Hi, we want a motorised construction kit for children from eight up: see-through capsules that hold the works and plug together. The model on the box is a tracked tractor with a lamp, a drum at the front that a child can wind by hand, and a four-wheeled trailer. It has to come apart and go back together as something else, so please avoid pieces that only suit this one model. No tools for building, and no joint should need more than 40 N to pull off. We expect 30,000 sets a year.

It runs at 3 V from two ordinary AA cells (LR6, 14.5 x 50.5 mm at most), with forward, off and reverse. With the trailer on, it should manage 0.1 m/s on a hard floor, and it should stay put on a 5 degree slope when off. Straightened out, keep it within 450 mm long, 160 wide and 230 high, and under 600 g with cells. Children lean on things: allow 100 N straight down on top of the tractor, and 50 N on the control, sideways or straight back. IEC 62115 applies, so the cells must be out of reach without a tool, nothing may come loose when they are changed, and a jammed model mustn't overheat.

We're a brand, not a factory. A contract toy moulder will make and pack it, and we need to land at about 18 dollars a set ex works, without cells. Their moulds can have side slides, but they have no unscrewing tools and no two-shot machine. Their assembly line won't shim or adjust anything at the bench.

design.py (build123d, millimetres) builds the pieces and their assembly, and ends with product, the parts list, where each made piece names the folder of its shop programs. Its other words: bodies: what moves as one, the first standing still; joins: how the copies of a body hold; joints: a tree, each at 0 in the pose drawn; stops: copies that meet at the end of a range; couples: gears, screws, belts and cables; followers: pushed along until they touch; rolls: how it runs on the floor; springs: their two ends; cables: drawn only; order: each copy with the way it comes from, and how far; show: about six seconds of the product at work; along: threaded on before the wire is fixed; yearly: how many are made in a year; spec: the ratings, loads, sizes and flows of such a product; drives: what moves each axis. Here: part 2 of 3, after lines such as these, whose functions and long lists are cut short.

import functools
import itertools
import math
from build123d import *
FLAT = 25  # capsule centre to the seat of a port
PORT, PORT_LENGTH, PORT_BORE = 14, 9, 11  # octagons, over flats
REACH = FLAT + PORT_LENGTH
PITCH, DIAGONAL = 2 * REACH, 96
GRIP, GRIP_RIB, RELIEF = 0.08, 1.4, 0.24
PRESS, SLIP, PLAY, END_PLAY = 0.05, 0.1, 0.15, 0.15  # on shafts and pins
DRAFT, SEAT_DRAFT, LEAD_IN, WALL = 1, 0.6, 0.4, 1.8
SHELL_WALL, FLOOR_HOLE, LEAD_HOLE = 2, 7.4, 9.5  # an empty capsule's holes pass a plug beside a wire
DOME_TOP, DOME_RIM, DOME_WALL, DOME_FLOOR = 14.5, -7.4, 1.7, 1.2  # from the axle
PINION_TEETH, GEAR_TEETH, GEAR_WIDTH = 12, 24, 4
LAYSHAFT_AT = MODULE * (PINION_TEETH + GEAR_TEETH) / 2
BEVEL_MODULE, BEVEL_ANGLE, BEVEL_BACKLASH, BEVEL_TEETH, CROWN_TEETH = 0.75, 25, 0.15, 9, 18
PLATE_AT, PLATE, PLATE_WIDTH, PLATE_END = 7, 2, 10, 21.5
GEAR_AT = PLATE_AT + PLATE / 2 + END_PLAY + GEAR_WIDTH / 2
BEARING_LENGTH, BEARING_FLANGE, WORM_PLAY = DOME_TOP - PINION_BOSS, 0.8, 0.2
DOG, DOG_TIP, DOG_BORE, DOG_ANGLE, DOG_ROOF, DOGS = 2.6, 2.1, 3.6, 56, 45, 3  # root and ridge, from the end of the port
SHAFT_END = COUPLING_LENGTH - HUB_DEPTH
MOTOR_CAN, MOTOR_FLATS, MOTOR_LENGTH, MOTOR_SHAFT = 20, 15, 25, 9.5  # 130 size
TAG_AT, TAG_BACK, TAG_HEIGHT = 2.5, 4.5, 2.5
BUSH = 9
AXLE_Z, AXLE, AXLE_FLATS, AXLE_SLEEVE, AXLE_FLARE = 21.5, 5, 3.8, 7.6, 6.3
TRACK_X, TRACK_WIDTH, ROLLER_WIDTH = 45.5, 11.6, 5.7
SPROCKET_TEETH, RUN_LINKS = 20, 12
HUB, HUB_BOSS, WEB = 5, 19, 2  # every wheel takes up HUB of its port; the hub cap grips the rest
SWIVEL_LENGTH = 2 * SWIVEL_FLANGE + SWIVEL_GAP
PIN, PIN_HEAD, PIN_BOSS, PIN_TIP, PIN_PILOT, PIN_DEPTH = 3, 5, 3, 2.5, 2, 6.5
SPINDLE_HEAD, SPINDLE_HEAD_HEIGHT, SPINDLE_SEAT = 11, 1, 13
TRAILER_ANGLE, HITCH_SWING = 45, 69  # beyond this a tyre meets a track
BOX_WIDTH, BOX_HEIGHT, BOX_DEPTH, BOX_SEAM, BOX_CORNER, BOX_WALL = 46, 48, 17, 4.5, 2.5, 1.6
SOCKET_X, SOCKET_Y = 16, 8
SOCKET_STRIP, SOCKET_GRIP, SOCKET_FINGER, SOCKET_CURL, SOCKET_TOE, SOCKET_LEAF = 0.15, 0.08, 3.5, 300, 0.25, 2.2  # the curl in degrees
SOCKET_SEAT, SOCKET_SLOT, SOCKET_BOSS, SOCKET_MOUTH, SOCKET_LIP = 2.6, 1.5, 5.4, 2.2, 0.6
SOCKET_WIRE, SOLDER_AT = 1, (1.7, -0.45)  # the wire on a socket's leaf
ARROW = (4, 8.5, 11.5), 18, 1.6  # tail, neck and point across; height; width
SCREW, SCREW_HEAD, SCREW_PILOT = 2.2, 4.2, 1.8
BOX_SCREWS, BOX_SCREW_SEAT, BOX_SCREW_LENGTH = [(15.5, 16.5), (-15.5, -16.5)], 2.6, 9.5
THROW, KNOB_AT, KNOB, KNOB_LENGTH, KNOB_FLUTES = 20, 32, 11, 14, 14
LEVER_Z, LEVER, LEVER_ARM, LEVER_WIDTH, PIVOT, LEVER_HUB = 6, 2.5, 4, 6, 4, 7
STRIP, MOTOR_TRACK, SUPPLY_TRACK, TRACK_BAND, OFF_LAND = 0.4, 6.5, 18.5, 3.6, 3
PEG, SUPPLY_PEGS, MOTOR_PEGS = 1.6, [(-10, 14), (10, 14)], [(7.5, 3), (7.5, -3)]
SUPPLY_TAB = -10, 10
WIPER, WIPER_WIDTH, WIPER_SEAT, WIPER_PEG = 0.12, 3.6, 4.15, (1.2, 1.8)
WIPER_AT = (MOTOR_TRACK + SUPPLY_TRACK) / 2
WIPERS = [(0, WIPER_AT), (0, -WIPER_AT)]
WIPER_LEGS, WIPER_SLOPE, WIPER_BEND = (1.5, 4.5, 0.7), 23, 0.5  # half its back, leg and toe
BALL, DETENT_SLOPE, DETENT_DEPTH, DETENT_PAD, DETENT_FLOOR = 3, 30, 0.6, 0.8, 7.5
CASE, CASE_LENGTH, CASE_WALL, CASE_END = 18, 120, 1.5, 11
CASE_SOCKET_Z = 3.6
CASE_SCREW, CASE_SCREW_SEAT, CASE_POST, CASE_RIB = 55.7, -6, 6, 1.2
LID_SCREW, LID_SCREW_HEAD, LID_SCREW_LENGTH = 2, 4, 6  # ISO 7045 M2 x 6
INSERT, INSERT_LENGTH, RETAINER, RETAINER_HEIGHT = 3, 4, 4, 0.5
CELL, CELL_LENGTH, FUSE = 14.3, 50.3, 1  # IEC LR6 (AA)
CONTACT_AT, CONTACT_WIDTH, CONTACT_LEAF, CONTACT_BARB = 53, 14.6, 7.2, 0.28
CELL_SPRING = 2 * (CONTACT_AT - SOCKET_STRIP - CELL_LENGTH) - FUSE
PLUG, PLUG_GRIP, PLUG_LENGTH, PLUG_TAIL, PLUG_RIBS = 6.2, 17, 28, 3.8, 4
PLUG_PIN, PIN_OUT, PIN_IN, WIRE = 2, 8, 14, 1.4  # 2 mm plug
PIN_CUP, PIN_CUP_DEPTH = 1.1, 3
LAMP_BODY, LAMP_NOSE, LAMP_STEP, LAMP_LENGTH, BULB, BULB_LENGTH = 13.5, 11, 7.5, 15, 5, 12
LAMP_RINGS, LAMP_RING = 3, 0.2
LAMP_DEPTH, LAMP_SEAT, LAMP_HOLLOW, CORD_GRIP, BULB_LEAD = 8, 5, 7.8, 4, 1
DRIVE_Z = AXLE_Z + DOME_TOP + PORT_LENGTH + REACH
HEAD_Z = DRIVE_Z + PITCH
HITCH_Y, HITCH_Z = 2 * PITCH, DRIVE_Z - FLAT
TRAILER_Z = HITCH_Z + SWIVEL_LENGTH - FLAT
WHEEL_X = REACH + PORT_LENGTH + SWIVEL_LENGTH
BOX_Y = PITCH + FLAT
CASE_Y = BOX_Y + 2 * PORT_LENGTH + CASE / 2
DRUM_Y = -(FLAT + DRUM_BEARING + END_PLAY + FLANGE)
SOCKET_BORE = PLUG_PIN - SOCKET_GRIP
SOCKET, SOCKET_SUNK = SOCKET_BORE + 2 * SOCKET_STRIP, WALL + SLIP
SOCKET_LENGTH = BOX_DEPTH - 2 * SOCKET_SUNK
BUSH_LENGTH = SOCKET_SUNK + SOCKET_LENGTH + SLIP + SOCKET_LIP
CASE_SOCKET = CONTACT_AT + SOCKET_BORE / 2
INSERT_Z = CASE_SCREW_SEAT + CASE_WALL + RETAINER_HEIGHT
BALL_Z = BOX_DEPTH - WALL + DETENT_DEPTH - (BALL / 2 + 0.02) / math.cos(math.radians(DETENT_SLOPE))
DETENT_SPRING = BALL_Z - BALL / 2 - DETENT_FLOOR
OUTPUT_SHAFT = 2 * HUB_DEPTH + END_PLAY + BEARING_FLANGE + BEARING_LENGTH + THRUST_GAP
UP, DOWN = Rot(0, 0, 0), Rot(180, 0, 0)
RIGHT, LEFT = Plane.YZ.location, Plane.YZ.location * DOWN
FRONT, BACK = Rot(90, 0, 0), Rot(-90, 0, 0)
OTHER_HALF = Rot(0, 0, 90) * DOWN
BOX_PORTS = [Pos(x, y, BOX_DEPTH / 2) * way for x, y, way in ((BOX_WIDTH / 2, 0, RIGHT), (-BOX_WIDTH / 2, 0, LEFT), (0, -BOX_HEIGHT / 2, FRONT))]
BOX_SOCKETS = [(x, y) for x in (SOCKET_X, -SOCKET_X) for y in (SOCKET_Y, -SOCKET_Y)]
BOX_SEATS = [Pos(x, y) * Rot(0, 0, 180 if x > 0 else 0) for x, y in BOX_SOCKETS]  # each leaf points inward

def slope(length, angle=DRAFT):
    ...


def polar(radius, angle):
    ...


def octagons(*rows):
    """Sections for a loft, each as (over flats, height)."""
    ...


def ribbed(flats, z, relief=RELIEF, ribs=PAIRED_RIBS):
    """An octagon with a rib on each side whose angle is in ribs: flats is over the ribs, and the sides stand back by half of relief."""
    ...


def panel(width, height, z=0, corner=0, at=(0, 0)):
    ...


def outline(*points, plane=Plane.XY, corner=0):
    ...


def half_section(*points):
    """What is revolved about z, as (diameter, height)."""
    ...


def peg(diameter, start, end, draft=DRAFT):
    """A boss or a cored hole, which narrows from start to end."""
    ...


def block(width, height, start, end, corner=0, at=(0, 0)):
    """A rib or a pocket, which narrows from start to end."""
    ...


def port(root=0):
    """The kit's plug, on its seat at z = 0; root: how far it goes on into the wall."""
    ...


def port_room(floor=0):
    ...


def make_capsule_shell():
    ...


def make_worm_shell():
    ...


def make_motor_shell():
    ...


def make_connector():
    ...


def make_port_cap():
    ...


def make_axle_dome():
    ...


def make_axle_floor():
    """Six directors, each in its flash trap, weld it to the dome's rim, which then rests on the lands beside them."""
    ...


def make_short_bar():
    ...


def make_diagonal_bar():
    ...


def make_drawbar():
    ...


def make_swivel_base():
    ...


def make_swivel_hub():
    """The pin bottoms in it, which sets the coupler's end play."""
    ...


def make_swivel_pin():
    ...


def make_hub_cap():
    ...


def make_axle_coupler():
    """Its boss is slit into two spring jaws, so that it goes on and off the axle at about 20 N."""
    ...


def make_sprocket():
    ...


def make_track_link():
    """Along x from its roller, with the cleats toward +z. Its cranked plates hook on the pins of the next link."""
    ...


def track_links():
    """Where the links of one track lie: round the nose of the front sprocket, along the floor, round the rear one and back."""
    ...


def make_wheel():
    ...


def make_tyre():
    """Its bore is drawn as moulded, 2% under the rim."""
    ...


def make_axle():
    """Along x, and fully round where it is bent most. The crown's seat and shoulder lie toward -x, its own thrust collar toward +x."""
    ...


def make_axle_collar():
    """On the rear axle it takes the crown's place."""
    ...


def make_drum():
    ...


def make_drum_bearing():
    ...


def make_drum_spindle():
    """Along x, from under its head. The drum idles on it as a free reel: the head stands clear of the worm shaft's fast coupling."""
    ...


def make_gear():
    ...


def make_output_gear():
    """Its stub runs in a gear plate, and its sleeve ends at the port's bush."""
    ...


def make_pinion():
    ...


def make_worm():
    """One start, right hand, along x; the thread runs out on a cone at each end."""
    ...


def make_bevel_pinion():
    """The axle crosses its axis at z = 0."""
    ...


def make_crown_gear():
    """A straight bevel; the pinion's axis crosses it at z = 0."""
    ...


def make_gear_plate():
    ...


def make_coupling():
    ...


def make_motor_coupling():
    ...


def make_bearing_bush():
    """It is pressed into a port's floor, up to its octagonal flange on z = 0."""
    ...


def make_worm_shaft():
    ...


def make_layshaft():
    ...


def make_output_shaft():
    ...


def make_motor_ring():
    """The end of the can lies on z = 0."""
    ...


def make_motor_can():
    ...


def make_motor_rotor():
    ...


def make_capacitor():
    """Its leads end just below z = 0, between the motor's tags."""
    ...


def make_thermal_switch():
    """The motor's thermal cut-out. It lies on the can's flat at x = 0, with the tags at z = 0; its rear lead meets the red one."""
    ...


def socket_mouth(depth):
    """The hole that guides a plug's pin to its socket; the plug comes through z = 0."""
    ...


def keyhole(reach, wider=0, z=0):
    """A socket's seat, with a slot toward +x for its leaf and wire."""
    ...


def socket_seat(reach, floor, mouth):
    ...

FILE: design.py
def make_socket_bush(staked=True):
    """It is cemented into a port's floor, and ends with the port at z = 0. The socket goes in from behind with its wire on, and that end is staked over it."""
    stem, neck, end = FLOOR_HOLE - SLIP, -PORT_LENGTH - SHELL_WALL - 0.5, -BUSH_LENGTH
    reach, lip, tail = SOCKET_LEAF + 2 * SLIP, end + SOCKET_LIP, FLOOR_HOLE - 3 * SLIP
    room, way_out = keyhole(reach, slope(SOCKET_LENGTH, SEAT_DRAFT)).area, SOCKET_WIRE + 2 * SLIP
    if not staked:
        end -= SOCKET_LIP * (room - math.pi * way_out**2 / 4) / (math.pi * tail**2 / 4 - room)
    with BuildPart() as part:
        revolve(half_section((0, 0), (BUSH - 0.3, 0), (BUSH, -PORT_LENGTH), (stem, -PORT_LENGTH), (stem, neck), (tail, end), (0, end)))
        add(socket_seat(reach, -WALL, lip if staked else end), mode=Mode.SUBTRACT)
        add(socket_mouth(-WALL), mode=Mode.SUBTRACT)
        if staked:
            with Locations(SOLDER_AT):
                add(peg(way_out, end, lip, 0), mode=Mode.SUBTRACT)
    return part.part


def curled(leaf, width):
    """A flat leaf toward +x, with a short finger at each end that is curled round the z axis. A finger springs round a plug's pin, which then slides at about 6 N."""
    with BuildPart() as part:
        with Locations((0, -SOCKET_BORE / 2, 0)):
            add(extrude(leaf, SOCKET_STRIP, dir=(0, -1, 0), mode=Mode.PRIVATE))
        for z in (width / 2 - SOCKET_FINGER, -width / 2):
            corners = [(-radius, height) for radius, height in ((SOCKET_BORE / 2, z), (SOCKET / 2, z), (SOCKET / 2, z + SOCKET_FINGER), (SOCKET_BORE / 2, z + SOCKET_FINGER))]
            root = outline(*corners, plane=Plane.YZ)
            revolve(root, -Axis.Z, SOCKET_CURL)
            extrude(root.rotate(-Axis.Z, SOCKET_CURL), SOCKET_TOE, dir=(*polar(1, 180 - SOCKET_CURL), 0))
    return part.part


def leaf_outline(length, width, corner, *edge):
    """On the XZ plane; it is cut back between the fingers, its far corners are cut off, and edge gives further points along each side."""
    half = [(LEAD_IN, width / 2 - SOCKET_FINGER), (0, width / 2 - SOCKET_FINGER), (0, width / 2), *edge, (length - corner, width / 2), (length, width / 2 - corner)]
    return outline(*half, *[(x, -z) for x, z in half[::-1]], plane=Plane.XZ)


def socket_leaf():
    return leaf_outline(SOCKET_LEAF, SOCKET_LENGTH, LEAD_IN)


def make_socket():
    """Its wire is soldered to the middle of the leaf before it is fitted."""
    return curled(socket_leaf(), SOCKET_LENGTH)


# ================================================================ switch box: x across, y up, z toward the front
def box_body(inset, start, end, wide_at=BOX_SEAM):
    less = 2 * (inset + slope(abs(start - wide_at)))
    return block(BOX_WIDTH - less, BOX_HEIGHT - less, start, end, max(BOX_CORNER - inset, 0.6))


def make_switch_back(staked=True):
    lip, heads, top = BOX_SEAM + 1.2, WALL + STRIP, BOX_DEPTH - WALL - 1
    land = [(OFF_LAND / 2, WALL), (OFF_LAND / 2, heads - 0.1), (OFF_LAND / 2 - 0.5, heads + 0.05)]
    pegs = [(x, way * y) for x, y in SUPPLY_PEGS for way in (1, -1)] + [(way * x, y) for x, y in MOTOR_PEGS for way in (1, -1)]
    with BuildPart() as part:
        add(box_body(0, BOX_SEAM, 0))
        fillet(part.faces().sort_by(Axis.Z)[0].edges(), 1)
        add(box_body(BOX_WALL + 0.05, BOX_SEAM, lip))
        add(box_body(BOX_WALL + 1.05, lip, WALL, lip), mode=Mode.SUBTRACT)
        with Locations(DOWN):
            add(port())
            add(port_room(), mode=Mode.SUBTRACT)
        # the inside
        add(peg(LEVER_HUB - 1, WALL, WALL + 0.6))
        add(peg(PIVOT, WALL, BOX_DEPTH - WALL - 2, SEAT_DRAFT))
        for y in (MOTOR_TRACK, -MOTOR_TRACK):  # at off the inner feet rest on these lands, whose ramps start below the strips
            extrude(outline(*land, *[(-x, z) for x, z in land[::-1]], plane=Plane.XZ.offset(y)), TRACK_BAND / 2, both=True)
        with Locations(*pegs):
            if staked:
                add(peg(PEG, WALL, heads, 0))
                add(peg(1.5 * PEG, heads, heads + 0.6, 0))
            else:
                add(peg(PEG, WALL, heads + 0.6 * 1.5**2, 0))
        with Locations(*BOX_SCREWS):
            add(peg(SCREW_HEAD + 2.8, WALL, BOX_SEAM))
            add(peg(SCREW_HEAD + 0.5, 0, BOX_SCREW_SEAT), mode=Mode.SUBTRACT)
            add(peg(SCREW + 0.3, BOX_SCREW_SEAT, BOX_SEAM, 0), mode=Mode.SUBTRACT)
        with Locations(*BOX_SEATS):  # a slotted tower holds each socket upright over its whole length, so the front need catch none
            add(peg(SOCKET_BOSS, WALL, top, SEAT_DRAFT))
            add(socket_seat(SOCKET_BOSS / 2 + SLIP, WALL, top), mode=Mode.SUBTRACT)
            add(socket_mouth(WALL), mode=Mode.SUBTRACT)
    return part.part


def lever_slot():
    """The room that the lever sweeps; its ends are the lever's stops."""
    side = LEVER_WIDTH / 2 / math.cos(math.radians(THROW))
    corners = [(side + slope(y, THROW), y) for y in (BOX_HEIGHT / 2 - BOX_WALL - 0.5, BOX_HEIGHT / 2 + 1)]
    with BuildPart() as part:
        extrude(outline(*corners, *[(-x, y) for x, y in corners[::-1]], plane=Plane.XY.offset(BOX_SEAM)), LEVER_Z + LEVER_ARM + 0.3 - BOX_SEAM, dir=(0, 0, 1), taper=SEAT_DRAFT)
    return part.part


def make_switch_front():
    roof = BOX_DEPTH - WALL
    (tail, neck, point), height, width = ARROW
    arrow = [(tail, width / 2), (neck, width / 2), (neck, width)]
    flank = (DETENT_DEPTH + DETENT_PAD) / slope(1, DETENT_SLOPE)
    with BuildPart() as groove:
        extrude(outline((-flank, roof - DETENT_PAD), (flank, roof - DETENT_PAD), (0, roof + DETENT_DEPTH), plane=Plane.XZ.offset(-WIPER_AT)), TRACK_BAND / 2 + SLIP, both=True)
    with BuildPart() as part:
        add(box_body(0, BOX_SEAM, BOX_DEPTH))
        fillet(part.faces().sort_by(Axis.Z)[-1].edges(), 1.2)
        with Locations(*BOX_PORTS):
            add(port(1))
        extrude(panel(BOX_WIDTH + 0.2, BOX_HEIGHT + 0.2), BOX_SEAM, mode=Mode.SUBTRACT)
        with Locations(*BOX_PORTS):
            add(port_room(), mode=Mode.SUBTRACT)
        add(box_body(BOX_WALL, BOX_SEAM, roof), mode=Mode.SUBTRACT)
        add(lever_slot(), mode=Mode.SUBTRACT)
        with Locations(*[Pos(x, y, BOX_DEPTH) * DOWN for x, y in BOX_SOCKETS]):
            add(socket_mouth(WALL), mode=Mode.SUBTRACT)
        with BuildSketch(Plane.XY.offset(BOX_DEPTH)):  # a sunk outline round each pair of sockets, and an arrow for each way of the lever
            with Locations((SOCKET_X, 0), (-SOCKET_X, 0)):
                SlotCenterToCenter(2 * SOCKET_Y, PLUG + 2.6, rotation=90)
                SlotCenterToCenter(2 * SOCKET_Y, PLUG + 1, rotation=90, mode=Mode.SUBTRACT)
            with Locations(*[Pos(0, height) * Rot(0, 0, turn) for turn in (0, 180)]):
                Polygon(*[(x, -y) for x, y in arrow], (point, 0), *arrow[::-1], align=None)
        extrude(amount=-0.3, mode=Mode.SUBTRACT)
        # screw bosses, and three V grooves for each detent ball, which meet in crests so that it rests nowhere between them
        with Locations(*BOX_SCREWS):
            add(peg(2 * SCREW + 0.6, roof, BOX_SEAM, SEAT_DRAFT))
            add(peg(SCREW_PILOT + 0.1, BOX_SEAM, roof - 1, SEAT_DRAFT), mode=Mode.SUBTRACT)
        for side in (0, 180):
            extrude(arc_band(WIPER_AT, side + 90 - 1.6 * THROW, side + 90 + 1.6 * THROW).moved(Pos(0, 0, roof)), DETENT_PAD, dir=(0, 0, -1))
            for turn in (-THROW, 0, THROW):
                add(groove.part, rotation=(0, 0, side + turn), mode=Mode.SUBTRACT)
    return part.part


def make_switch_lever():
    top, roof = LEVER_Z + LEVER, BOX_DEPTH - WALL
    ends = [(BOX_DEPTH + way * KNOB_LENGTH) / 2 for way in (1, -1)]
    with BuildPart() as knob:
        for end in ends:
            add(peg(KNOB, top, end))
        chamfer([knob.edges().sort_by(Axis.Z)[k] for k in (0, -1)], 0.8)
        with PolarLocations(KNOB / 2 + 0.15, KNOB_FLUTES):
            for end in ends:
                add(peg(1.3, end, top, 0), mode=Mode.SUBTRACT)
    with BuildPart() as part:
        with BuildSketch(Plane.XY.offset(LEVER_Z)):
            SlotCenterPoint((0, (KNOB_AT - WIPER_AT) / 2), (0, KNOB_AT), LEVER_WIDTH)
        extrude(amount=LEVER)
        extrude(panel(LEVER_WIDTH, KNOB_AT - LEVER_HUB / 4, top, at=(0, (KNOB_AT + LEVER_HUB / 4) / 2)), LEVER_ARM - LEVER)
        with Locations((0, KNOB_AT)):
            add(knob.part)
            for end in ends:
                add(peg(KNOB / 2, end, top), mode=Mode.SUBTRACT)
        # hub and wiper seats; a detent's well stands behind each wiper, so that the lever is pressed squarely on its seat
        add(peg(LEVER_HUB, top, WALL + 0.6))
        add(peg(LEVER_HUB, top, roof - 0.3))
        add(peg(PIVOT + 0.2, WALL + 0.6, roof - 0.3, SEAT_DRAFT), mode=Mode.SUBTRACT)
        with Locations(*WIPERS):
            add(block(WIPER_WIDTH, 2 * WIPER_LEGS[0], LEVER_Z, WIPER_SEAT))
            add(block(*WIPER_PEG, WIPER_SEAT, WIPER_SEAT - 1))
            add(peg(LEVER_WIDTH - 0.2, top, roof - DETENT_PAD - PLAY, SEAT_DRAFT))
            add(peg(BALL + 0.25, roof - DETENT_PAD - PLAY, DETENT_FLOOR, SEAT_DRAFT), mode=Mode.SUBTRACT)
    return part.part


def arc_band(radius, start, end):
    with BuildSketch() as sketch:
        with BuildLine() as line:
            CenterArc((0, 0), radius, start, end - start)
        SlotArc(line.edge(), TRACK_BAND)
    return sketch.sketch


def make_supply_strip():
    """The track of a wiper's outer foot, with a solder tab for the wire from a battery socket."""
    ends = [polar(SUPPLY_TRACK, 90 + way * (THROW + 3)) for way in (1, -1)]
    with BuildPart() as part:
        with BuildSketch():
            add(arc_band(SUPPLY_TRACK, 90 - THROW - 3, 90 + THROW + 3))
            for start, end in (*zip(ends, SUPPLY_PEGS), (SUPPLY_PEGS[0], SUPPLY_TAB)):
                SlotCenterPoint((Vector(start) + Vector(end)) / 2, end, TRACK_BAND - 0.1)
            with Locations(*SUPPLY_PEGS):
                Circle(PEG + 0.5)
                Circle(PEG / 2 + 0.05, mode=Mode.SUBTRACT)
        extrude(amount=STRIP / 2, both=True)
    return part.part


def make_motor_strip():
    """Both wipers' inner feet reach it, one in forward and one in reverse"""
    with BuildPart() as part:
        with BuildSketch():
            with Locations((OFF_LAND / 2 + 0.1, 0)):
                Rectangle(9, 2 * MOTOR_TRACK + TRACK_BAND, align=(Align.MIN, Align.CENTER))
            chamfer(vertices().group_by(Axis.X)[-1], 3.5)
            Circle(MOTOR_TRACK - TRACK_BAND / 2, mode=Mode.SUBTRACT)
            fillet(vertices(), 0.4)
            with Locations(*MOTOR_PEGS):
                Circle(PEG / 2 + 0.05, mode=Mode.SUBTRACT)
        extrude(amount=STRIP / 2, both=True)
    return part.part


def make_wiper():
    """A bronze leaf with two feet, along y."""
    back, leg, toe = WIPER_LEGS
    radius = WIPER_BEND + WIPER / 2
    with BuildSketch(Plane.YZ) as profile:
        with BuildLine() as middle:
            path = Line((0, -WIPER / 2), (back, -WIPER / 2))
            for turn, length in ((-WIPER_SLOPE, leg), (2 * WIPER_SLOPE, toe)):
                path = JernArc(path @ 1, path % 1, radius, turn)
                path = Line(path @ 1, path @ 1 + (path % 1) * length)
            mirror(about=Plane.YZ)
        trace(middle.line, WIPER)
    with BuildPart() as part:
        extrude(profile.sketch, WIPER_WIDTH / 2, both=True)
        with GridLocations(WIPER_WIDTH, 2 * (back + 5.2), 2, 2):
            Box(WIPER_WIDTH / 2, 9, 10, mode=Mode.SUBTRACT)
        Box(WIPER_PEG[0] - PRESS, WIPER_PEG[1] - PRESS, 1, mode=Mode.SUBTRACT)
    return part.part


def coil(outer, wire, length):
    with BuildPart() as part:
        with BuildSketch():
            Circle(outer / 2)
            Circle(outer / 2 - wire, mode=Mode.SUBTRACT)
        extrude(amount=length)
    return part.part


DETENT_COIL, CELL_COIL = (2.8, 0.4), (5, 0.45)  # outer diameter and wire


def make_detent_spring():
    return coil(*DETENT_COIL, DETENT_SPRING)


def make_ball():
    with BuildPart() as part:
        Sphere(BALL / 2)
    return part.part


def make_switch_screw():
    length = BOX_SCREW_LENGTH
    with BuildPart() as part:
        revolve(half_section((0, -length), (0.4, -length), (SCREW, 1.76 - length), (SCREW, 0), (SCREW_HEAD, 0), (SCREW_HEAD, 1.06), (2.8, 1.83), (0, 1.83)))
        with Locations((0, 0, 1.83)):
            for turn in (0, 90):
                Box(2.2, 0.5, 2, rotation=(0, 0, turn), mode=Mode.SUBTRACT)
    return part.part


# ================================================================ battery case: along y, its halves part on z = 0
def case_half(ports):
    half, side = CASE / 2, slope(CASE / 2, 22.5)
    section = [(half, 0), (half - slope(side), side), (side, half)]
    with BuildPart() as part:
        extrude(outline(*section, *[(-x, z) for x, z in section[::-1]], plane=Plane.XZ), CASE_LENGTH / 2 - CASE_END / 2, both=True)
        ends = [(0, way * (CASE_LENGTH - CASE_END) / 2) for way in (1, -1)]
        with Locations(*ends):
            add(block(CASE, CASE_END, 0, half, 2))
        with Locations(*[(0, y, half) for y in ports]):
            add(port(half - side))
            add(port_room(), mode=Mode.SUBTRACT)
        Cylinder(half - CASE_WALL, CASE_LENGTH - CASE_END, rotation=(90, 0, 0), mode=Mode.SUBTRACT)
        with Locations(*ends):
            add(block(CASE - 2 * CASE_WALL + 0.1, CASE_END - 2 * CASE_WALL, 0, half - CASE_WALL + 0.05, 0.8), mode=Mode.SUBTRACT)
    return part.part


def make_battery_body():
    """At each end a post backs the contact and takes the lid's insert; ribs on the side walls cradle the contact's curls and locate the lid."""
    floor, side, wall = CASE / 2 - 1, CASE / 2 - CASE_WALL, CASE_LENGTH / 2 - CASE_WALL
    front, back, rib = CONTACT_AT - SOCKET_STRIP, CASE_SOCKET + SOCKET / 2, side - 0.5
    with BuildPart() as end:
        add(block(CASE_POST + 0.3, wall + 1 - CONTACT_AT, floor, 0, at=(0, (wall + 1 + CONTACT_AT) / 2 - slope(floor - CASE_SOCKET_Z))))
        add(block(CASE_POST, wall - CONTACT_AT - 2 * SLIP, 0, INSERT_Z, at=(0, (wall + CONTACT_AT) / 2)))
        for x in (rib, -rib):
            add(block(2.6, CASE_RIB, floor, 0, at=(x, front - CASE_RIB / 2)))
            add(block(2.6, CASE_RIB + 0.3, floor, 0, at=(x, back + CASE_RIB / 2 + 0.2)))
            add(block(2.4, back - front + 1, floor, CASE_SOCKET_Z + SOCKET / 2 + SLIP, at=(x, CASE_SOCKET)))
            add(block(CASE_RIB + 0.3, CASE_RIB, 0, -1.5, at=(x - math.copysign(0.3, x), back + CASE_RIB / 2 + 0.2)))
    with BuildPart() as part:
        add(case_half([0]))
        with PolarLocations(0, 2):
            add(end.part)
        with Locations((0, CASE_SCREW), (0, -CASE_SCREW)):
            add(peg(INSERT, INSERT_Z, INSERT_Z + INSERT_LENGTH, 0), mode=Mode.SUBTRACT)
            add(peg(INSERT - 0.6, INSERT_Z + INSERT_LENGTH, INSERT_Z + INSERT_LENGTH + 1), mode=Mode.SUBTRACT)
        with Locations(*[Pos(0, y, CASE_SOCKET_Z) * way * Pos(0, 0, CASE / 2) for y in (CASE_SOCKET, -CASE_SOCKET) for way in (RIGHT, LEFT)]):
            add(socket_mouth(-PIN_OUT - 2 * SLIP), mode=Mode.SUBTRACT)
    return part.part


def make_battery_lid():
    seat = -CASE_SCREW_SEAT
    with BuildPart() as part:
        add(case_half([REACH, -REACH]))
        with Locations((0, CASE_SCREW), (0, -CASE_SCREW)):
            add(peg(LID_SCREW_HEAD + 2.8, CASE / 2 - 1, seat - CASE_WALL))
            add(peg(LID_SCREW_HEAD + 0.5, CASE / 2, seat), mode=Mode.SUBTRACT)
            add(peg(LID_SCREW + 0.3, seat, seat - CASE_WALL, 0), mode=Mode.SUBTRACT)
    return part.part


def make_lid_screw():
    end, height = -LID_SCREW_LENGTH, 1.6
    with BuildPart() as part:
        revolve(half_section((0, end), (LID_SCREW - 0.5, end), (LID_SCREW, end + 0.25), (LID_SCREW, 0), (LID_SCREW_HEAD, 0), (LID_SCREW_HEAD, 0.7), (2.4, height), (0, height)))
        with Locations((0, 0, height)):
            for turn in (0, 90):
                Box(2, 0.5, 2, rotation=(0, 0, turn), mode=Mode.SUBTRACT)
    return part.part


def make_screw_retainer():
    """It is pushed over the thread under the lid and catches in it, so that the undone screw stays with the lid, as IEC 62115 asks."""
    with BuildPart() as part:
        add(peg(RETAINER, 0, RETAINER_HEIGHT, 0))
        add(peg(LID_SCREW - PRESS, 0, RETAINER_HEIGHT, 0), mode=Mode.SUBTRACT)
    return part.part


def make_lid_insert():
    with BuildPart() as part:
        add(peg(INSERT, 0, -INSERT_LENGTH, 0))
        add(peg(LID_SCREW, 0, -INSERT_LENGTH, 0), mode=Mode.SUBTRACT)
    return part.part


def contact_leaf():
    """It narrows before it stands out of the body, so that the lid cannot catch it."""
    side, barb = CONTACT_WIDTH / 2, CASE_SOCKET_Z - 1.4
    return leaf_outline(CONTACT_LEAF, CONTACT_WIDTH, CONTACT_LEAF - barb - LEAD_IN, (barb - 1.6, side), (barb - 0.6, side + CONTACT_BARB), (barb, side + CONTACT_BARB), (barb, side))


def make_cell_contact():
    """The cell's plate and its two sockets are one stamping. Its barbs bite into the case's walls, which also take the plug's push and pull."""
    return curled(contact_leaf(), CONTACT_WIDTH)


def make_cell_spring():
    return coil(*CELL_COIL, CELL_SPRING)


def make_cell():
    with BuildPart() as part:
        revolve(half_section((0, 0), (13.5, 0), (CELL, 0.5), (CELL, 48.6), (13.5, 49.1), (5.1, 49.1), (5.1, CELL_LENGTH), (0, CELL_LENGTH)))
    return part.part


def make_fuse():
    with BuildPart() as part:
        add(peg(7, 0, FUSE, 0))
    return part.part


# ================================================================ plugs and lamp
PLUG_PIN_SECTION = [(0, PIN_IN - PIN_CUP_DEPTH), (PIN_CUP, PIN_IN - PIN_CUP_DEPTH), (PIN_CUP, PIN_IN), (PLUG_PIN, PIN_IN), (PLUG_PIN, 4), (3.2, 4), (3.2, 3),
                    (PLUG_PIN, 3), (PLUG_PIN, 0.9 - PIN_OUT), (1, -PIN_OUT), (0, -PIN_OUT)]  # its tail is a solder cup


def make_plug_pin():
    with BuildPart() as part:
        revolve(half_section(*PLUG_PIN_SECTION))
    return part.part


def wired_pin():
    """What lies in the sleeve's mould, along x: the pin, and the end of the wire that is soldered in its cup."""
    with BuildPart() as part:
        with Locations(RIGHT):
            add(make_plug_pin())
            add(peg(PIN_CUP, PIN_IN - PIN_CUP_DEPTH, PIN_IN, 0))
            add(peg(WIRE, PIN_IN, PLUG_LENGTH + PIN_OUT, 0))
    return part.part


def make_plug_sleeve():
    """Along x, from the face that meets the socket. It is moulded over the wired pin, and its ribbed tail grips the insulation."""
    step, tail = (PLUG_LENGTH - PLUG_GRIP) / PLUG_RIBS, []
    for k in range(PLUG_RIBS):
        rib, z = PLUG - (PLUG - PLUG_TAIL) * (k + 1) / PLUG_RIBS + 0.3, PLUG_GRIP + k * step
        tail += [(rib - 0.7, z + 0.3), (rib - 0.7, z + 1), (rib, z + 1.3), (rib, z + step - 0.2)]
    with BuildPart() as part:
        with Locations(RIGHT):
            add(revolve(half_section((0, 0), (PLUG - 0.6, 0), (PLUG, 0.3), (PLUG, PLUG_GRIP - 0.2), *tail, (PLUG_TAIL - 0.4, PLUG_LENGTH), (0, PLUG_LENGTH)), mode=Mode.PRIVATE))
        add(wired_pin(), mode=Mode.SUBTRACT)
    return part.part


def make_lamp_holder():
    """It plugs into a port's bore, up to z = 0. Its ribs grip as deep as LAMP_SEAT, clear of the port's stiff root."""
    depth, tight, ring = LAMP_DEPTH, PORT_BORE + GRIP, LAMP_STEP / LAMP_RINGS
    rows = [(tight - 1, -depth), (tight - LEAD_IN, LEAD_IN - depth), (tight - 2 * slope(LAMP_SEAT, SEAT_DRAFT), -LAMP_SEAT), (tight, 0)]
    with BuildPart() as part:
        loft([ribbed(flats, z, -RELIEF) for flats, z in rows], ruled=True)
        for k in range(LAMP_RINGS - 1):
            loft(octagons((LAMP_BODY - 2 * k * LAMP_RING, k * ring), (LAMP_BODY - 2 * k * LAMP_RING - SLIP, (k + 1) * ring)), ruled=True)
        add(peg(LAMP_BODY - 2 * LAMP_RINGS * LAMP_RING + 0.5, LAMP_STEP - ring, LAMP_STEP))
        add(peg(LAMP_NOSE, LAMP_STEP, LAMP_LENGTH))
        fillet(part.edges().sort_by(Axis.Z)[-1], 0.8)
        add(peg(LAMP_HOLLOW, -depth, LAMP_STEP - WALL), mode=Mode.SUBTRACT)
        add(peg(BULB - 1.2, LAMP_STEP - WALL, LAMP_STEP), mode=Mode.SUBTRACT)
        revolve(half_section((0, LAMP_STEP), (BULB + 0.1, LAMP_STEP), (BULB + 0.1, LAMP_STEP + 3), (BULB + 1.5, LAMP_LENGTH), (0, LAMP_LENGTH)), mode=Mode.SUBTRACT)
    return part.part


def make_cord_grip():
    """ABS-to-PVC solvent cement bonds it into the back of the lamp holder and to the PVC of both wires, so that it takes their pull"""
    with BuildPart() as part:
        add(peg(LAMP_HOLLOW - SLIP, 0, CORD_GRIP))
        with BuildSketch():
            with Locations((0, BULB_LEAD), (0, -BULB_LEAD)):
                Circle((WIRE + SLIP) / 2)
        extrude(amount=CORD_GRIP, mode=Mode.SUBTRACT)
    return part.part


def make_bulb():
    with BuildPart() as part:
        add(peg(BULB, 0, BULB_LENGTH, 0))
        fillet(part.edges().sort_by(Axis.Z)[-1], BULB / 2 - 0.1)
        with Locations((0, BULB_LEAD), (0, -BULB_LEAD)):
            add(peg(0.5, 0, -4, 0))
    return part.part


# ================================================================ where things stand
DRIVE, HEAD, MOTOR = Pos(0, 0, DRIVE_Z), Pos(0, 0, HEAD_Z), Pos(0, PITCH, DRIVE_Z)
DOMES = [Pos(0, y, AXLE_Z) for y in (0, PITCH)]
AXLES = [DOMES[0], DOMES[1] * Rot(180 / SPROCKET_TEETH, 0, 0)]
TRAILER = Pos(0, HITCH_Y, 0) * Rot(0, 0, -TRAILER_ANGLE)
BOGIES = [TRAILER * Pos(0, y, TRAILER_Z) for y in (PITCH, PITCH + DIAGONAL)]
BOX, BATTERY = Pos(0, BOX_Y, HEAD_Z) * FRONT, Pos(0, CASE_Y, HEAD_Z) * FRONT
CAN = MOTOR * FRONT * Pos(0, 0, MOTOR_LENGTH / 2)
ALONG_Z = RIGHT.inverse()  # stands up a piece that is built along x
MATE = Rot(0, 0, 180 / DOGS)  # sets one coupling's dogs between the other's
WORM_PORTS = [DRIVE * way * Pos(0, 0, REACH) for way in (BACK, FRONT * Rot(0, 0, 90 - 180 / DOGS), UP, DOWN)]
HALF_TOOTH = Rot(0, 0, 180 / GEAR_TEETH)
OUTPUTS = [*WORM_PORTS[2:], WORM_PORTS[3] * DOWN * MATE]  # upper, lower, and the axle capsule's input
TRACK_LINKS = [DOMES[0] * Pos(x, 0, 0) * RIGHT * link for x in (TRACK_X, -TRACK_X) for link in track_links()]
DRUM_SEAT = Pos(0, DRUM_Y, DRIVE_Z) * FRONT
SPROCKET_SEATS = [axle * way * Pos(0, 0, TRACK_X - HUB / 2) for axle in AXLES for way in (RIGHT, LEFT)]
WHEEL_SIDES = [bogie * way for bogie in BOGIES for way in (RIGHT, LEFT)]
WHEEL_SEATS = [side * Pos(0, 0, WHEEL_X) * Rot(0, 0, turn) for side, turn in zip(WHEEL_SIDES, (45, 45, 37, 45))]
SWIVEL_BASES = [Pos(0, HITCH_Y, HITCH_Z) * DOWN] + [side * Pos(0, 0, WHEEL_X - SWIVEL_LENGTH) * DOWN for side in WHEEL_SIDES]
SWIVEL_HUBS = [Pos(0, 0, HITCH_Z + SWIVEL_LENGTH) * TRAILER] + WHEEL_SEATS
MOTOR_PORTS = [MOTOR * way * Pos(0, 0, REACH) for way in (UP, LEFT)]
SOCKETS = [*[BOX * seat * Pos(0, 0, BOX_DEPTH / 2) for seat in BOX_SEATS], *[place * Pos(0, 0, -BOX_DEPTH / 2) for place in MOTOR_PORTS]]
CASE_SOCKETS = [BATTERY * Pos(0, y, CASE_SOCKET_Z) * LEFT for y in (CASE_SOCKET, -CASE_SOCKET)]
LID_SCREWS = [BATTERY * Pos(0, y, CASE_SCREW_SEAT) * DOWN for y in (CASE_SCREW, -CASE_SCREW)]
CELL_FOOT = Pos(0, CASE_Y, HEAD_Z - CONTACT_AT + SOCKET_STRIP)
LAMP = HEAD * FRONT * Pos(0, 0, REACH)
PLUGS = [  # red before blue: motor and battery leads at the switch, then at their other ends, then the lamp's
    *[BOX * Pos(x, y, BOX_DEPTH) for x, y in BOX_SOCKETS],
    *MOTOR_PORTS,
    *[socket * Pos(0, 0, CASE / 2) for socket in CASE_SOCKETS],
    *[BOX * Pos(x, y) * DOWN for x, y in BOX_SOCKETS[:2]],
]

if __name__ == "__main__":
    capsule_shell, worm_shell, motor_shell = make_capsule_shell(), make_worm_shell(), make_motor_shell()
    connector, axle_dome, axle_floor = make_connector(), make_axle_dome(), make_axle_floor()
    short_bar, diagonal_bar = make_short_bar(), make_diagonal_bar()
    swivel_base, swivel_hub, swivel_pin = make_swivel_base(), make_swivel_hub(), make_swivel_pin()
    axle, axle_coupler, hub_cap = make_axle(), make_axle_coupler(), make_hub_cap()
    sprocket, track_link, wheel, tyre = make_sprocket(), make_track_link(), make_wheel(), make_tyre()
    output_gear, pinion, gear_plate, dog_coupling = make_output_gear(), make_pinion(), make_gear_plate(), make_coupling()
    output_shaft, motor_ring, socket_bush = make_output_shaft(), make_motor_ring(), make_socket_bush()
    socket, supply_strip, motor_strip, wiper = make_socket(), make_supply_strip(), make_motor_strip(), make_wiper()
    switch_screw, lid_screw, screw_retainer, lid_insert = make_switch_screw(), make_lid_screw(), make_screw_retainer(), make_lid_insert()
    cell, cell_contact = make_cell(), make_cell_contact()
    plug_pin, plug_sleeve, bearing_bush = make_plug_pin(), make_plug_sleeve(), make_bearing_bush()
    detent_spring, ball = make_detent_spring(), make_ball()
    assembly = Compound(children=[
        *[place * RIGHT * half * capsule_shell for place in (HEAD, *BOGIES) for half in (OTHER_HALF, UP)],  # Capsule shell
        *[DRIVE * RIGHT * half * worm_shell for half in (OTHER_HALF, UP)],  # Worm shell
        *[MOTOR * FRONT * half * motor_shell for half in (UP, OTHER_HALF)],  # Motor shell
        *[DRIVE * way * Pos(0, 0, FLAT) * connector for way in (DOWN, UP, BACK)],  # Connector
        HEAD * Pos(0, 0, FLAT) * make_port_cap(),  # Port cap-1
        *[place * axle_dome for place in DOMES],  # Axle dome
        *[place * axle_floor for place in DOMES],  # Axle floor
        *[MOTOR * place * Rot(0, 0, 90) * short_bar for place in (Pos(0, 0, -REACH), Pos(0, REACH, 0) * FRONT)],  # Short bar
        *[side * Pos(0, 0, REACH) * diagonal_bar for side in WHEEL_SIDES[:2]],  # Diagonal bar
        SWIVEL_HUBS[0] * Rot(0, 0, 90) * make_drawbar(),  # Drawbar-1
        *[place * swivel_base for place in SWIVEL_BASES],  # Swivel base
        *[place * swivel_hub for place in SWIVEL_HUBS],  # Swivel hub
        *[place * Pos(0, 0, PIN_BOSS + END_PLAY) * swivel_pin for place in SWIVEL_BASES],  # Swivel pin
        *[place * wheel for place in WHEEL_SEATS],  # Wheel
        *[place * Pos(0, 0, HUB / 2) * tyre for place in WHEEL_SEATS],  # Tyre
        *[place * FRONT * axle for place in AXLES],  # Axle
        AXLES[1] * RIGHT * make_axle_collar(),  # Axle collar-1
        *[place * axle_coupler for place in (*SPROCKET_SEATS, DRUM_SEAT)],  # Axle coupler
        *[place * sprocket for place in SPROCKET_SEATS],  # Sprocket
        *[place * track_link for place in TRACK_LINKS],  # Track link
        *[place * Pos(0, 0, HUB) * hub_cap for place in (*SPROCKET_SEATS, DRUM_SEAT, *WHEEL_SEATS)],  # Hub cap
        DRUM_SEAT * make_drum(),  # Drum-1

        DRIVE * FRONT * Pos(0, 0, FLAT) * make_drum_bearing(),  # Drum bearing-1
        DRIVE * FRONT * Pos(0, 0, FLAT + SPINDLE_SEAT - END_PLAY) * Rot(0, 0, 90) * ALONG_Z * make_drum_spindle(),  # Drum spindle-1
        DRIVE * Rot(0, 0, 90) * make_worm(),  # Worm-1
        DRIVE * BACK * make_worm_shaft(),  # Worm shaft-1
        DRIVE * Pos(-LAYSHAFT_AT, 0, 0) * make_layshaft(),  # Layshaft-1
        *[place * Pos(0, 0, -SHAFT_END - OUTPUT_SHAFT / 2) * output_shaft for place in OUTPUTS],  # Output shaft
        DRIVE * Pos(-LAYSHAFT_AT, 0, 0) * make_gear(),  # Gear-1
        *[DRIVE * way * Pos(0, 0, GEAR_AT) * HALF_TOOTH * output_gear for way in (UP, DOWN)],  # Output gear
        *[DRIVE * way * Pos(-LAYSHAFT_AT, 0, GEAR_AT) * pinion for way in (UP, DOWN)],  # Pinion
        DOMES[0] * make_bevel_pinion(),  # Bevel pinion-1
        AXLES[0] * RIGHT * make_crown_gear(),  # Crown gear-1
        *[DRIVE * Pos(0, 0, z) * gear_plate for z in (PLATE_AT, -PLATE_AT)],  # Gear plate
        *[place * Pos(0, 0, WORM_PLAY) * dog_coupling for place in WORM_PORTS[:2]],  # Coupling
        *[place * dog_coupling for place in OUTPUTS],  # Coupling
        *[DRIVE * way * Pos(0, 0, FLAT) * bearing_bush for way in (BACK, FRONT, UP, DOWN)],  # Bearing bush
        DOMES[0] * Pos(0, 0, DOME_TOP) * bearing_bush,  # Bearing bush-5
        WORM_PORTS[0] * DOWN * MATE * make_motor_coupling(),  # Motor coupling-1
        CAN * make_motor_can(),  # Motor can-1
        CAN * make_motor_rotor(),  # Motor rotor-1
        CAN * Pos(-MOTOR_FLATS / 2 - 1.2, 0, TAG_BACK - MOTOR_LENGTH) * make_capacitor(),  # Capacitor-1
        CAN * Pos(-MOTOR_FLATS / 2, 0, TAG_BACK - MOTOR_LENGTH) * make_thermal_switch(),  # Thermal switch-1
        CAN * motor_ring,  # Front motor ring-1
        CAN * Pos(0, 0, -MOTOR_LENGTH) * DOWN * motor_ring,  # Rear motor ring-1
        MOTOR_PORTS[0] * socket_bush,  # Red bush-1
        MOTOR_PORTS[1] * socket_bush,  # Blue bush-1
        *[place * socket for place in SOCKETS],  # Socket
        BOX * make_switch_back(),  # Switch back-1
        BOX * make_switch_front(),  # Switch front-1
        BOX * make_switch_lever(),  # Switch lever-1
        *[BOX * Pos(0, 0, WALL + STRIP / 2) * way * supply_strip for way in (UP, DOWN)],  # Supply strip
        *[BOX * Pos(0, 0, WALL + STRIP / 2) * Rot(0, 0, turn) * motor_strip for turn in (0, 180)],  # Motor strip
        *[BOX * Pos(x, y, WIPER_SEAT) * wiper for x, y in WIPERS],  # Wiper
        *[BOX * Pos(x, y, DETENT_FLOOR) * detent_spring for x, y in WIPERS],  # Detent spring
        *[BOX * Pos(x, y, BALL_Z) * ball for x, y in WIPERS],  # Detent ball
        *[BOX * Pos(x, y, BOX_SCREW_SEAT) * DOWN * switch_screw for x, y in BOX_SCREWS],  # Switch screw
        BATTERY * make_battery_body(),  # Battery body-1
        BATTERY * DOWN * make_battery_lid(),  # Battery lid-1
        *[place * lid_screw for place in LID_SCREWS],  # Lid screw
        *[place * Pos(0, 0, CASE_SCREW_SEAT - INSERT_Z) * screw_retainer for place in LID_SCREWS],  # Screw retainer
        *[place * Pos(0, 0, CASE_SCREW_SEAT - INSERT_Z) * lid_insert for place in LID_SCREWS],  # Lid insert
        *[BATTERY * Rot(0, 0, turn) * Pos(0, CASE_SOCKET, CASE_SOCKET_Z) * Rot(0, 90, 0) * cell_contact for turn in (0, 180)],  # Cell contact
        CELL_FOOT * make_cell_spring(),  # Cell spring-1
        *[CELL_FOOT * Pos(0, 0, CELL_SPRING + k * CELL_LENGTH) * cell for k in range(2)],  # Cell
        CELL_FOOT * Pos(0, 0, CELL_SPRING + 2 * CELL_LENGTH) * make_fuse(),  # Fuse-1
        *[place * plug_pin for place in PLUGS],  # Plug pin
        *[place * ALONG_Z * plug_sleeve for place in PLUGS],  # Plug sleeve
        LAMP * make_lamp_holder(),  # Lamp holder-1
        LAMP * Pos(0, 0, LAMP_STEP) * make_bulb(),  # Bulb-1
        LAMP * Pos(0, 0, -LAMP_DEPTH) * make_cord_grip(),  # Cord grip-1
    ])


# ================================================================ the product
def made(name, material, finish, folder=None, **more):
    return {name: {"folder": folder or name.lower().replace(" ", "_"), "material": material, "finish": finish, **more}}


def copies(piece, *numbers):
    return [f"{piece}-{n}" for n in numbers]


def spot(place, x=0, y=0, z=0):
    return list((place * Pos(x, y, z)).position)


def heading(place, x=0, y=0, z=1):
    return list((place * Pos(x, y, z)).position - place.position)


def hinge(name, on, place, **more):
    return {"name": name, "type": "hinge", "on": on, "moves": name, "at": spot(place), "axis": heading(place), **more}


def put(names, way=None, travel=40, **more):
    step = {"put": [names] if isinstance(names, str) else names, **more}
    return {**step, "from": way, "travel": travel} if way else step


def group(name, *steps):
    return {"group": name, "steps": list(steps)}


X, Y, Z = [1, 0, 0], [0, 1, 0], [0, 0, 1]
MINUS_X, MINUS_Y, MINUS_Z = [-1, 0, 0], [0, -1, 0], [0, 0, -1]
POM, STEEL, BRASS = "acetal (POM)", "cold-heading steel C10C", "brass C260"
GREY, DARK_GREY, BLACK, ORANGE = "#8e949b plastic", "#4b5058 plastic", "#121214 plastic", "#ff8a0a plastic"
MOTOR_NAME = "brushed DC motor, 130 size, 3 V 1.5 W, 9600 rpm"
WHEELS = ["front left wheel", "front right wheel", "rear left wheel", "rear right wheel"]
DETENTS = {"upper detent": WIPER_AT, "lower detent": -WIPER_AT}
MOTOR_RPM, MOTOR_RATED, MOTOR_STARTING = 9600, 0.001, 0.002  # N m
EFFICIENCY = 0.33 * 0.9 * 0.9  # the greased worm with its thrust face and journals, at a friction of 0.1; spur stage; bevels and axle
RATIO = GEAR_TEETH * GEAR_TEETH / PINION_TEETH * CROWN_TEETH / BEVEL_TEETH
LINKS = len(TRACK_LINKS) // 2
TRACKS = [copies("Track link", *range(first, first + LINKS)) for first in (1, 1 + LINKS)]

PIECES = {
    **made("Capsule shell", "PC", "clear"), **made("Worm shell", "PC", "clear"), **made("Motor shell", "PC", "clear"),
    **made("Axle dome", "PC", "clear"), **made("Axle floor", "PC", "clear"), **made("Gear plate", "PC", "clear"),
    **made("Connector", "PC", "clear"), **made("Drum bearing", "ABS", "clear"), **made("Port cap", "ABS", DARK_GREY),
    **made("Short bar", "ABS", ORANGE), **made("Diagonal bar", "ABS", ORANGE), **made("Drawbar", "ABS", BLACK),
    **made("Swivel base", "ABS", "clear"), **made("Swivel hub", "ABS", "clear"), **made("Swivel pin", STEEL, "nickel"),
    **made("Wheel", "ABS", "#a6abb2 plastic"), **made("Tyre", "TPE", "#e8281e plastic"), **made("Hub cap", POM, BLACK),
    **made("Sprocket", "ABS", "#6f777f plastic"), **made("Track link", POM, BLACK), **made("Drum", "ABS", "#7d838a plastic"),
    **made("Axle", "PBT-GF30", GREY), **made("Axle collar", POM, GREY), **made("Axle coupler", POM, BLACK), **made("Drum spindle", POM, GREY),
    **made("Worm", "PA6", DARK_GREY), **made("Gear", POM, GREY), **made("Pinion", "PA6", GREY), **made("Output gear", POM, GREY),
    **made("Bevel pinion", POM, GREY), **made("Crown gear", "PA6", DARK_GREY),
    **made("Coupling", POM, GREY), **made("Motor coupling", POM, GREY), **made("Bearing bush", "PA6", GREY),
    **made("Worm shaft", STEEL, "nickel"), **made("Layshaft", STEEL, "nickel"), **made("Output shaft", STEEL, "nickel"),
    **made("Front motor ring", "ABS", "#56626b plastic", "motor_ring"), **made("Rear motor ring", "ABS", "clear", "motor_ring"),
    **made("Red bush", "ABS", "#d8261c plastic", "socket_bush", set=True), **made("Blue bush", "ABS", "#2358b0 plastic", "socket_bush", set=True),
    **made("Socket", "phosphor bronze", "nickel", flexible=True), **made("Plug pin", BRASS, "nickel"), **made("Plug sleeve", "PVC", BLACK),
    **made("Switch back", "ABS", DARK_GREY, set=True), **made("Switch front", "ABS", DARK_GREY), **made("Switch lever", POM, BLACK),
    **made("Supply strip", BRASS, "nickel"), **made("Motor strip", BRASS, "nickel"), **made("Wiper", "phosphor bronze", "phosphor bronze", flexible=True),
    **made("Detent spring", "stainless steel 304", "stainless steel"), **made("Cell spring", "spring steel", "nickel"),
    **made("Battery body", "PC", "clear"), **made("Battery lid", "PC", "clear"), **made("Cell contact", "phosphor bronze", "nickel", flexible=True),
    **made("Lamp holder", "ABS", BLACK), **made("Cord grip", "PVC", BLACK),
    "Motor can": {"bought": MOTOR_NAME, "material": "steel", "finish": "zinc steel", "grams": 16.6},
    "Motor rotor": {"bought": MOTOR_NAME, "material": "steel", "finish": "steel", "grams": 0.9},
    "Capacitor": {"bought": "ceramic capacitor 100 nF 50 V", "material": "ceramic", "finish": "#c98f3c plastic", "grams": 0.1},
    "Thermal switch": {"bought": "bimetal thermal cut-out 72 C, 9 V DC, with strip leads", "material": "nickel", "finish": "nickel", "grams": 0.1},
    "Fuse": {"bought": "resettable PTC disc fuse 0.6 A hold, 1.2 A trip, 6 V", "material": "nickel", "finish": "nickel", "grams": 0.1},
    "Bulb": {"bought": "wire-ended bulb 5 x 12, 3 V 0.3 W", "material": "glass", "finish": "clear", "grams": 0.3},
    "Cell": {"bought": "CELL AA", "finish": "#eceef0 paint", "grams": 23},
    "Detent ball": {"bought": "BALL 3"},
    "Switch screw": {"bought": "TAPPING 2.2x9.5"},
    "Lid screw": {"bought": "ISO7045 M2x6"},
    "Lid insert": {"bought": "INSERT M2x4"},
    "Screw retainer": {"bought": "push-on screw retaining washer for M2, 4 x 0.5", "material": "PA6", "finish": "#e9eaec plastic", "grams": 0.01},
}

BODIES = {
    "tractor": ["Worm shell-1"],
    "motor": ["Motor rotor-1", "Motor coupling-1"],
    "worm": ["Worm shaft-1", "Worm-1", *copies("Coupling", 1, 2)],
    "drum": ["Drum spindle-1", "Axle coupler-5", "Drum-1", "Hub cap-5"],
    "layshaft": ["Layshaft-1", "Gear-1", *copies("Pinion", 1, 2)],
    "upper output": ["Output shaft-1", "Output gear-1", "Coupling-3"],
    "lower output": ["Output shaft-2", "Output gear-2", "Coupling-4"],
    "axle pinion": ["Output shaft-3", "Bevel pinion-1", "Coupling-5"],
    "front axle": ["Axle-1", "Crown gear-1", *copies("Axle coupler", 1, 2), *copies("Sprocket", 1, 2), *copies("Hub cap", 1, 2)],
    "rear axle": ["Axle-2", "Axle collar-1", *copies("Axle coupler", 3, 4), *copies("Sprocket", 3, 4), *copies("Hub cap", 3, 4)],
    "switch": ["Switch lever-1", *copies("Wiper", 1, 2), *copies("Detent spring", 1, 2)],
    **{name: [f"Detent ball-{k}"] for k, name in enumerate(DETENTS, 1)},
    "trailer": ["Drawbar-1", "Swivel hub-1", "Swivel pin-1", *copies("Capsule shell", 3, 4, 5, 6), *copies("Diagonal bar", 1, 2), *copies("Swivel base", 2, 3, 4, 5)],
    **{name: [f"Wheel-{k}", f"Tyre-{k}", f"Swivel hub-{k + 1}", f"Swivel pin-{k + 1}", f"Hub cap-{k + 5}"] for k, name in enumerate(WHEELS, 1)},
}

# Gears, couplings and swivel pins are pressed on knurls, and what sits on an axle on its flats.
PRESSED = {
    "Connector-1": ["Axle dome-1", "Worm shell-1"],
    "Connector-2": ["Worm shell-1", "Capsule shell-1"],
    "Connector-3": ["Worm shell-2", "Motor shell-1"],
    "Drum bearing-1": ["Worm shell-2"],
    "Port cap-1": ["Capsule shell-1"],
    "Lamp holder-1": ["Capsule shell-2"],
    "Short bar-1": ["Motor shell-2", "Axle dome-2", "Swivel base-1"],
    "Short bar-2": ["Motor shell-2", "Switch back-1", "Battery body-1"],
    "Drawbar-1": ["Swivel hub-1", "Capsule shell-3"],
    "Diagonal bar-1": [*copies("Capsule shell", 4, 6), *copies("Swivel base", 2, 4)],
    "Diagonal bar-2": [*copies("Capsule shell", 3, 5), *copies("Swivel base", 3, 5)],
    **{f"Swivel pin-{k}": [f"Swivel hub-{k}"] for k in range(1, 6)},
    **{f"Wheel-{k}": [f"Swivel hub-{k + 1}", f"Tyre-{k}"] for k in range(1, 5)},
    **{f"Hub cap-{k + 5}": [f"Swivel hub-{k + 1}"] for k in range(1, 5)},
    **{f"Axle coupler-{k}": [f"Axle-{(k + 1) // 2}", f"Sprocket-{k}", f"Hub cap-{k}"] for k in range(1, 5)},
    "Axle coupler-5": ["Drum spindle-1", "Drum-1", "Hub cap-5"],
    "Axle-1": ["Crown gear-1"],
    "Axle-2": ["Axle collar-1"],
    "Worm shell-1": copies("Bearing bush", 3, 4),
    "Worm shell-2": copies("Bearing bush", 1, 2),
    "Axle dome-1": ["Bearing bush-5"],
    "Battery body-1": [*copies("Cell contact", 1, 2), *copies("Lid insert", 1, 2)],
    **{f"Lid screw-{k}": [f"Screw retainer-{k}"] for k in (1, 2)},
    **{BODIES[name][0]: BODIES[name][1:] for name in ("motor", "worm", "layshaft", "upper output", "lower output", "axle pinion")},
    "Switch lever-1": copies("Wiper", 1, 2),
    **{f"Plug pin-{k}": [socket] for k, socket in enumerate([*copies("Socket", *range(1, 7)), *copies("Cell contact", 1, 2), *copies("Socket", 1, 2)], 1)},
}
JOINS = [
    *[[first, second, "press"] for first, others in PRESSED.items() for second in others],
    *[[*copies(piece, k, k + 1), "weld"] for piece, k in (("Capsule shell", 1), ("Capsule shell", 3), ("Capsule shell", 5), ("Worm shell", 1), ("Motor shell", 1))],  # ultrasonic
    *[[f"Axle dome-{k}", f"Axle floor-{k}", "weld"] for k in (1, 2)],
    *[["Switch back-1", strip, "stake"] for strip in (*copies("Supply strip", 1, 2), *copies("Motor strip", 1, 2))],
    *[[f"Plug sleeve-{k}", f"Plug pin-{k}", "overmould"] for k in range(1, 11)],
    *[[link, ahead, "snap"] for track in TRACKS for link, ahead in zip(track, track[1:] + track[:1])],
    ["Fuse-1", "Cell contact-1", "solder"],
    ["Cell spring-1", "Cell contact-2", "solder"],
    ["Capacitor-1", "Motor can-1", "solder"],
    ["Thermal switch-1", "Motor can-1", "glue"],
    ["Red bush-1", "Socket-5", "stake"], ["Blue bush-1", "Socket-6", "stake"],
    ["Red bush-1", "Motor shell-2", "glue"], ["Blue bush-1", "Motor shell-1", "glue"],
    ["Bulb-1", "Lamp holder-1", "glue"], ["Cord grip-1", "Lamp holder-1", "glue"],
]

RED, BLUE = "#d8261c plastic", "#2358b0 plastic"
BINDER = [(11, 39, 143), (0, 36, 128), (-11, 33, 112), (-25, 29, 97), (-44, 21, 91), (-59, 14, 98), (-67, 15, 112), (-64, 23, 128), (-52, 35, 141)]
BINDER_TURNS, BINDER_STRAND = 24, 0.5


def cable(diameter, finish, *points):
    """Each point as (x, y, z), or as (place, heading) where the cable's direction is fixed."""
    places = [Vector(point[0] if len(point) == 2 else point) for point in points]
    through = []
    for k, point in enumerate(points):
        near = places[max(k - 1, 0):k + 2]
        way = Vector(point[1]) if len(point) == 2 else sum(((b - a).normalized() for a, b in zip(near, near[1:])), Vector())
        through.append(["tractor", list(places[k]), list(way.normalized())])
    return {"d": diameter, "finish": finish, "through": through}


def out_of(plug):
    return [(spot(PLUGS[plug - 1], z=z), heading(PLUGS[plug - 1])) for z in (PIN_IN, PLUG_LENGTH)]


def into(plug):
    return [(spot(PLUGS[plug - 1], z=z), heading(PLUGS[plug - 1], z=-1)) for z in (PLUG_LENGTH, PIN_IN)]


def round_binder(radius, angles):
    """Points along the bound pair of the motor lead, so far off its middle and turned so far about it."""
    middle, points = Edge.make_spline([Vector(point) for point in BINDER]), []
    for k, angle in enumerate(angles):
        along = k / (len(angles) - 1)
        way = middle.tangent_at(along)
        side = way.cross(Vector(0, 1, 0)).normalized()
        across, deep = polar(radius, angle)
        points.append(tuple(middle.position_at(along) + side * across + way.cross(side) * deep))
    return points


def from_socket(number):
    """A wire from the leaf of a motor capsule's socket, out through the staked end of its bush."""
    place = SOCKETS[number - 1]
    return [(spot(place, *SOLDER_AT, z), heading(place, z=-1)) for z in (0, BOX_DEPTH / 2 - BUSH_LENGTH)]


def to_socket(number):
    """A wire through the slot of a tower in the switch box, to its socket's leaf."""
    place = SOCKETS[number - 1]
    return [(spot(place, x, SOLDER_AT[1]), heading(place, -1, 0, 0)) for x in (SOCKET_BOSS / 2, SOLDER_AT[0])]


def beside_motor(*points):
    """A wire's slack loop, as (angle, z) round the can: with it the tags are soldered while the motor and both shells still lie apart."""
    return [spot(CAN, *polar(MOTOR_CAN / 2 + 4.5, angle), z) for angle, z in points]


def from_lamp(side):
    return [(spot(LAMP, 0, side * BULB_LEAD, z), Y) for z in (LAMP_STEP - 4, -PORT_LENGTH - 3, -PITCH + PORT_LENGTH + 3, -PITCH - 1)]


# One rail: 3 V from two AA cells, through the PTC fuse on the plus contact. The motor takes 0.3 A on the level and 0.5 A at its rated torque.
#   fuse: it holds 0.6 A and trips by 1.2 A; a stalled motor (1.9 ohm) and the lamp draw 1.3 A through the 0.5 ohm of cells, fuse and leads
#   battery lead: curls of the cell contacts -> left sockets of the switch box -> supply strips -> wipers
#   switch: the wipers feed the motor strips straight (forward) or crossed (reverse); off, as it stands, parts both poles and is the stop
#   motor lead: right sockets, from the front -> red and blue socket of the motor capsule -> motor tags, the red one through the thermal cut-out on the can, 100 nF across them
#   lamp lead: right sockets, from the back -> through the head capsule -> bulb, 0.1 A
CABLES = [
    cable(WIRE, RED, *out_of(7), (-50, 113, 196), (-54, 103, 170), (-38, 88, 140), (-27, 80, 120), (-26, 74, 104), (-30, 60, 108), (-33, 46, 135), (-30, 38, 152), (-21, 39, 156), *into(3)),
    cable(WIRE, BLUE, *out_of(8), (-47, 115, 84), (-44, 104, 56), (-30, 88, 47), (-28, 62, 45), (-36, 42, 60), (-38, 38, 100), (-30, 36, 130), (-21, 39, 138), *into(4)),
    cable(WIRE, RED, *out_of(1), (15, 41, 151), *round_binder(WIRE / 2, 16 * [0]), (-42, 47, 147), (-28, 60, 147), ((-7, 68, 147), X), *into(5)),
    cable(WIRE, BLUE, *out_of(2), (12, 40, 140), *round_binder(WIRE / 2, 16 * [180])[1:], (-45, 47, 142), (-42, 62, 126), (-58, 68, 100), (-69, 68, 87), *into(6)),
    cable(WIRE, RED, *from_lamp(1), (-2, 44, 142), (-6, 52, 122), (-10, 66, 115), (-17, 84, 119), (-19, 108, 120), (-13, 130, 122), (2, 136, 125), (15, 133, 142), (16, 128, 153), *into(9)),
    cable(WIRE, BLUE, *from_lamp(-1), (-4, 43, 139), (-12, 48, 124), (-24, 62, 124), (-28, 86, 128), (-22, 110, 128), (-12, 131, 127), (2, 135, 128), (14, 130, 133), *into(10)),
    cable(BINDER_STRAND, "clear", *round_binder(WIRE + BINDER_STRAND / 2, range(0, 360 * BINDER_TURNS, 90))),
    cable(SOCKET_WIRE, RED, *from_socket(5), *beside_motor((68, -11), (45, -7), (20, -8), (-10, -13.5), (25, -18), (65, -19), (110, -16), (140, -11.5)),
          (spot(CAN, -MOTOR_FLATS / 2 - 1.2, TAG_AT + 1.5, -11.3), MINUS_Z)),
    cable(SOCKET_WIRE, BLUE, *from_socket(6), *beside_motor((200, -10), (230, -6.5), (270, -6), (302, -7.5), (315, -13), (300, -18), (260, -19), (218, -19.5)),
          (spot(CAN, -9.5, -TAG_AT - 0.2, TAG_BACK - MOTOR_LENGTH), Z)),
    cable(SOCKET_WIRE, RED, (spot(BOX, 9.5, 0, WALL + STRIP), MINUS_Y), spot(BOX, 9.3, 2, 6.5), spot(BOX, 10, 6.5, 8.5), *to_socket(1)),
    cable(SOCKET_WIRE, BLUE, (spot(BOX, -9.5, 0, WALL + STRIP), MINUS_Y), spot(BOX, -8.5, 2, 9), spot(BOX, 0, 7, 12), spot(BOX, 7.5, 2.5, 12), spot(BOX, 9.5, -5, 9.5), *to_socket(2)),
    *[cable(SOCKET_WIRE, colour, (spot(BOX, SUPPLY_TAB[0], way * SUPPLY_TAB[1], WALL + STRIP), MINUS_Y), spot(BOX, -10.3, way * 9.2, 6.5), *to_socket(number))
      for colour, way, number in ((RED, 1, 3), (BLUE, -1, 4))],
]

ORDER = [
    # The gears go in as one greased cartridge; a block between the stubs backs the output gears while their shafts are pressed in.
    group("worm capsule",
          put("Worm shell-1"),
          group("cartridge", put("Layshaft-1"), put("Gear-1", Z),
                *[put(f"{piece}-{k}", way) for k, way in ((1, Z), (2, MINUS_Z)) for piece in ("Gear plate", "Pinion", "Output gear")]),
          put("@cartridge", X, 60),
          *[step for k, way in ((1, Z), (2, MINUS_Z)) for step in (
              put(f"Bearing bush-{k + 2}", way), group(f"output {k}", put(f"Coupling-{k + 2}"), put(f"Output shaft-{k}", [-v for v in way])), put(f"@output {k}", way))],
          group("worm half", put("Worm shell-2"),
                group("worm", put("Worm shaft-1"), put("Worm-1", Y)), put("@worm", Y, 70),
                put("Bearing bush-1", Y), put("Bearing bush-2", MINUS_Y), put("Coupling-1", Y), put("Coupling-2", MINUS_Y)),
          put("@worm half", X)),
    put("@worm capsule"),
    put("Connector-3", Y),
    # Every socket, strip and contact gets its wire, fuse or spring soldered on before it meets any plastic.
    group("motor capsule",
          put("Motor shell-2"),
          group("red socket", put("Red bush-1"), put("Socket-5", MINUS_Z)), put("@red socket", Z),
          group("front half", put("Motor shell-1"), group("blue socket", put("Blue bush-1"), put("Socket-6", X)), put("@blue socket", MINUS_X)),
          group("motor unit", put(["Motor can-1", "Motor rotor-1"]), put("Capacitor-1", MINUS_X), put("Thermal switch-1", MINUS_X), put("Rear motor ring-1", Y), put("Front motor ring-1", MINUS_Y), put("Motor coupling-1", MINUS_Y)),
          put("@motor unit", MINUS_Y, 60),
          put("@front half", MINUS_Y, 50)),
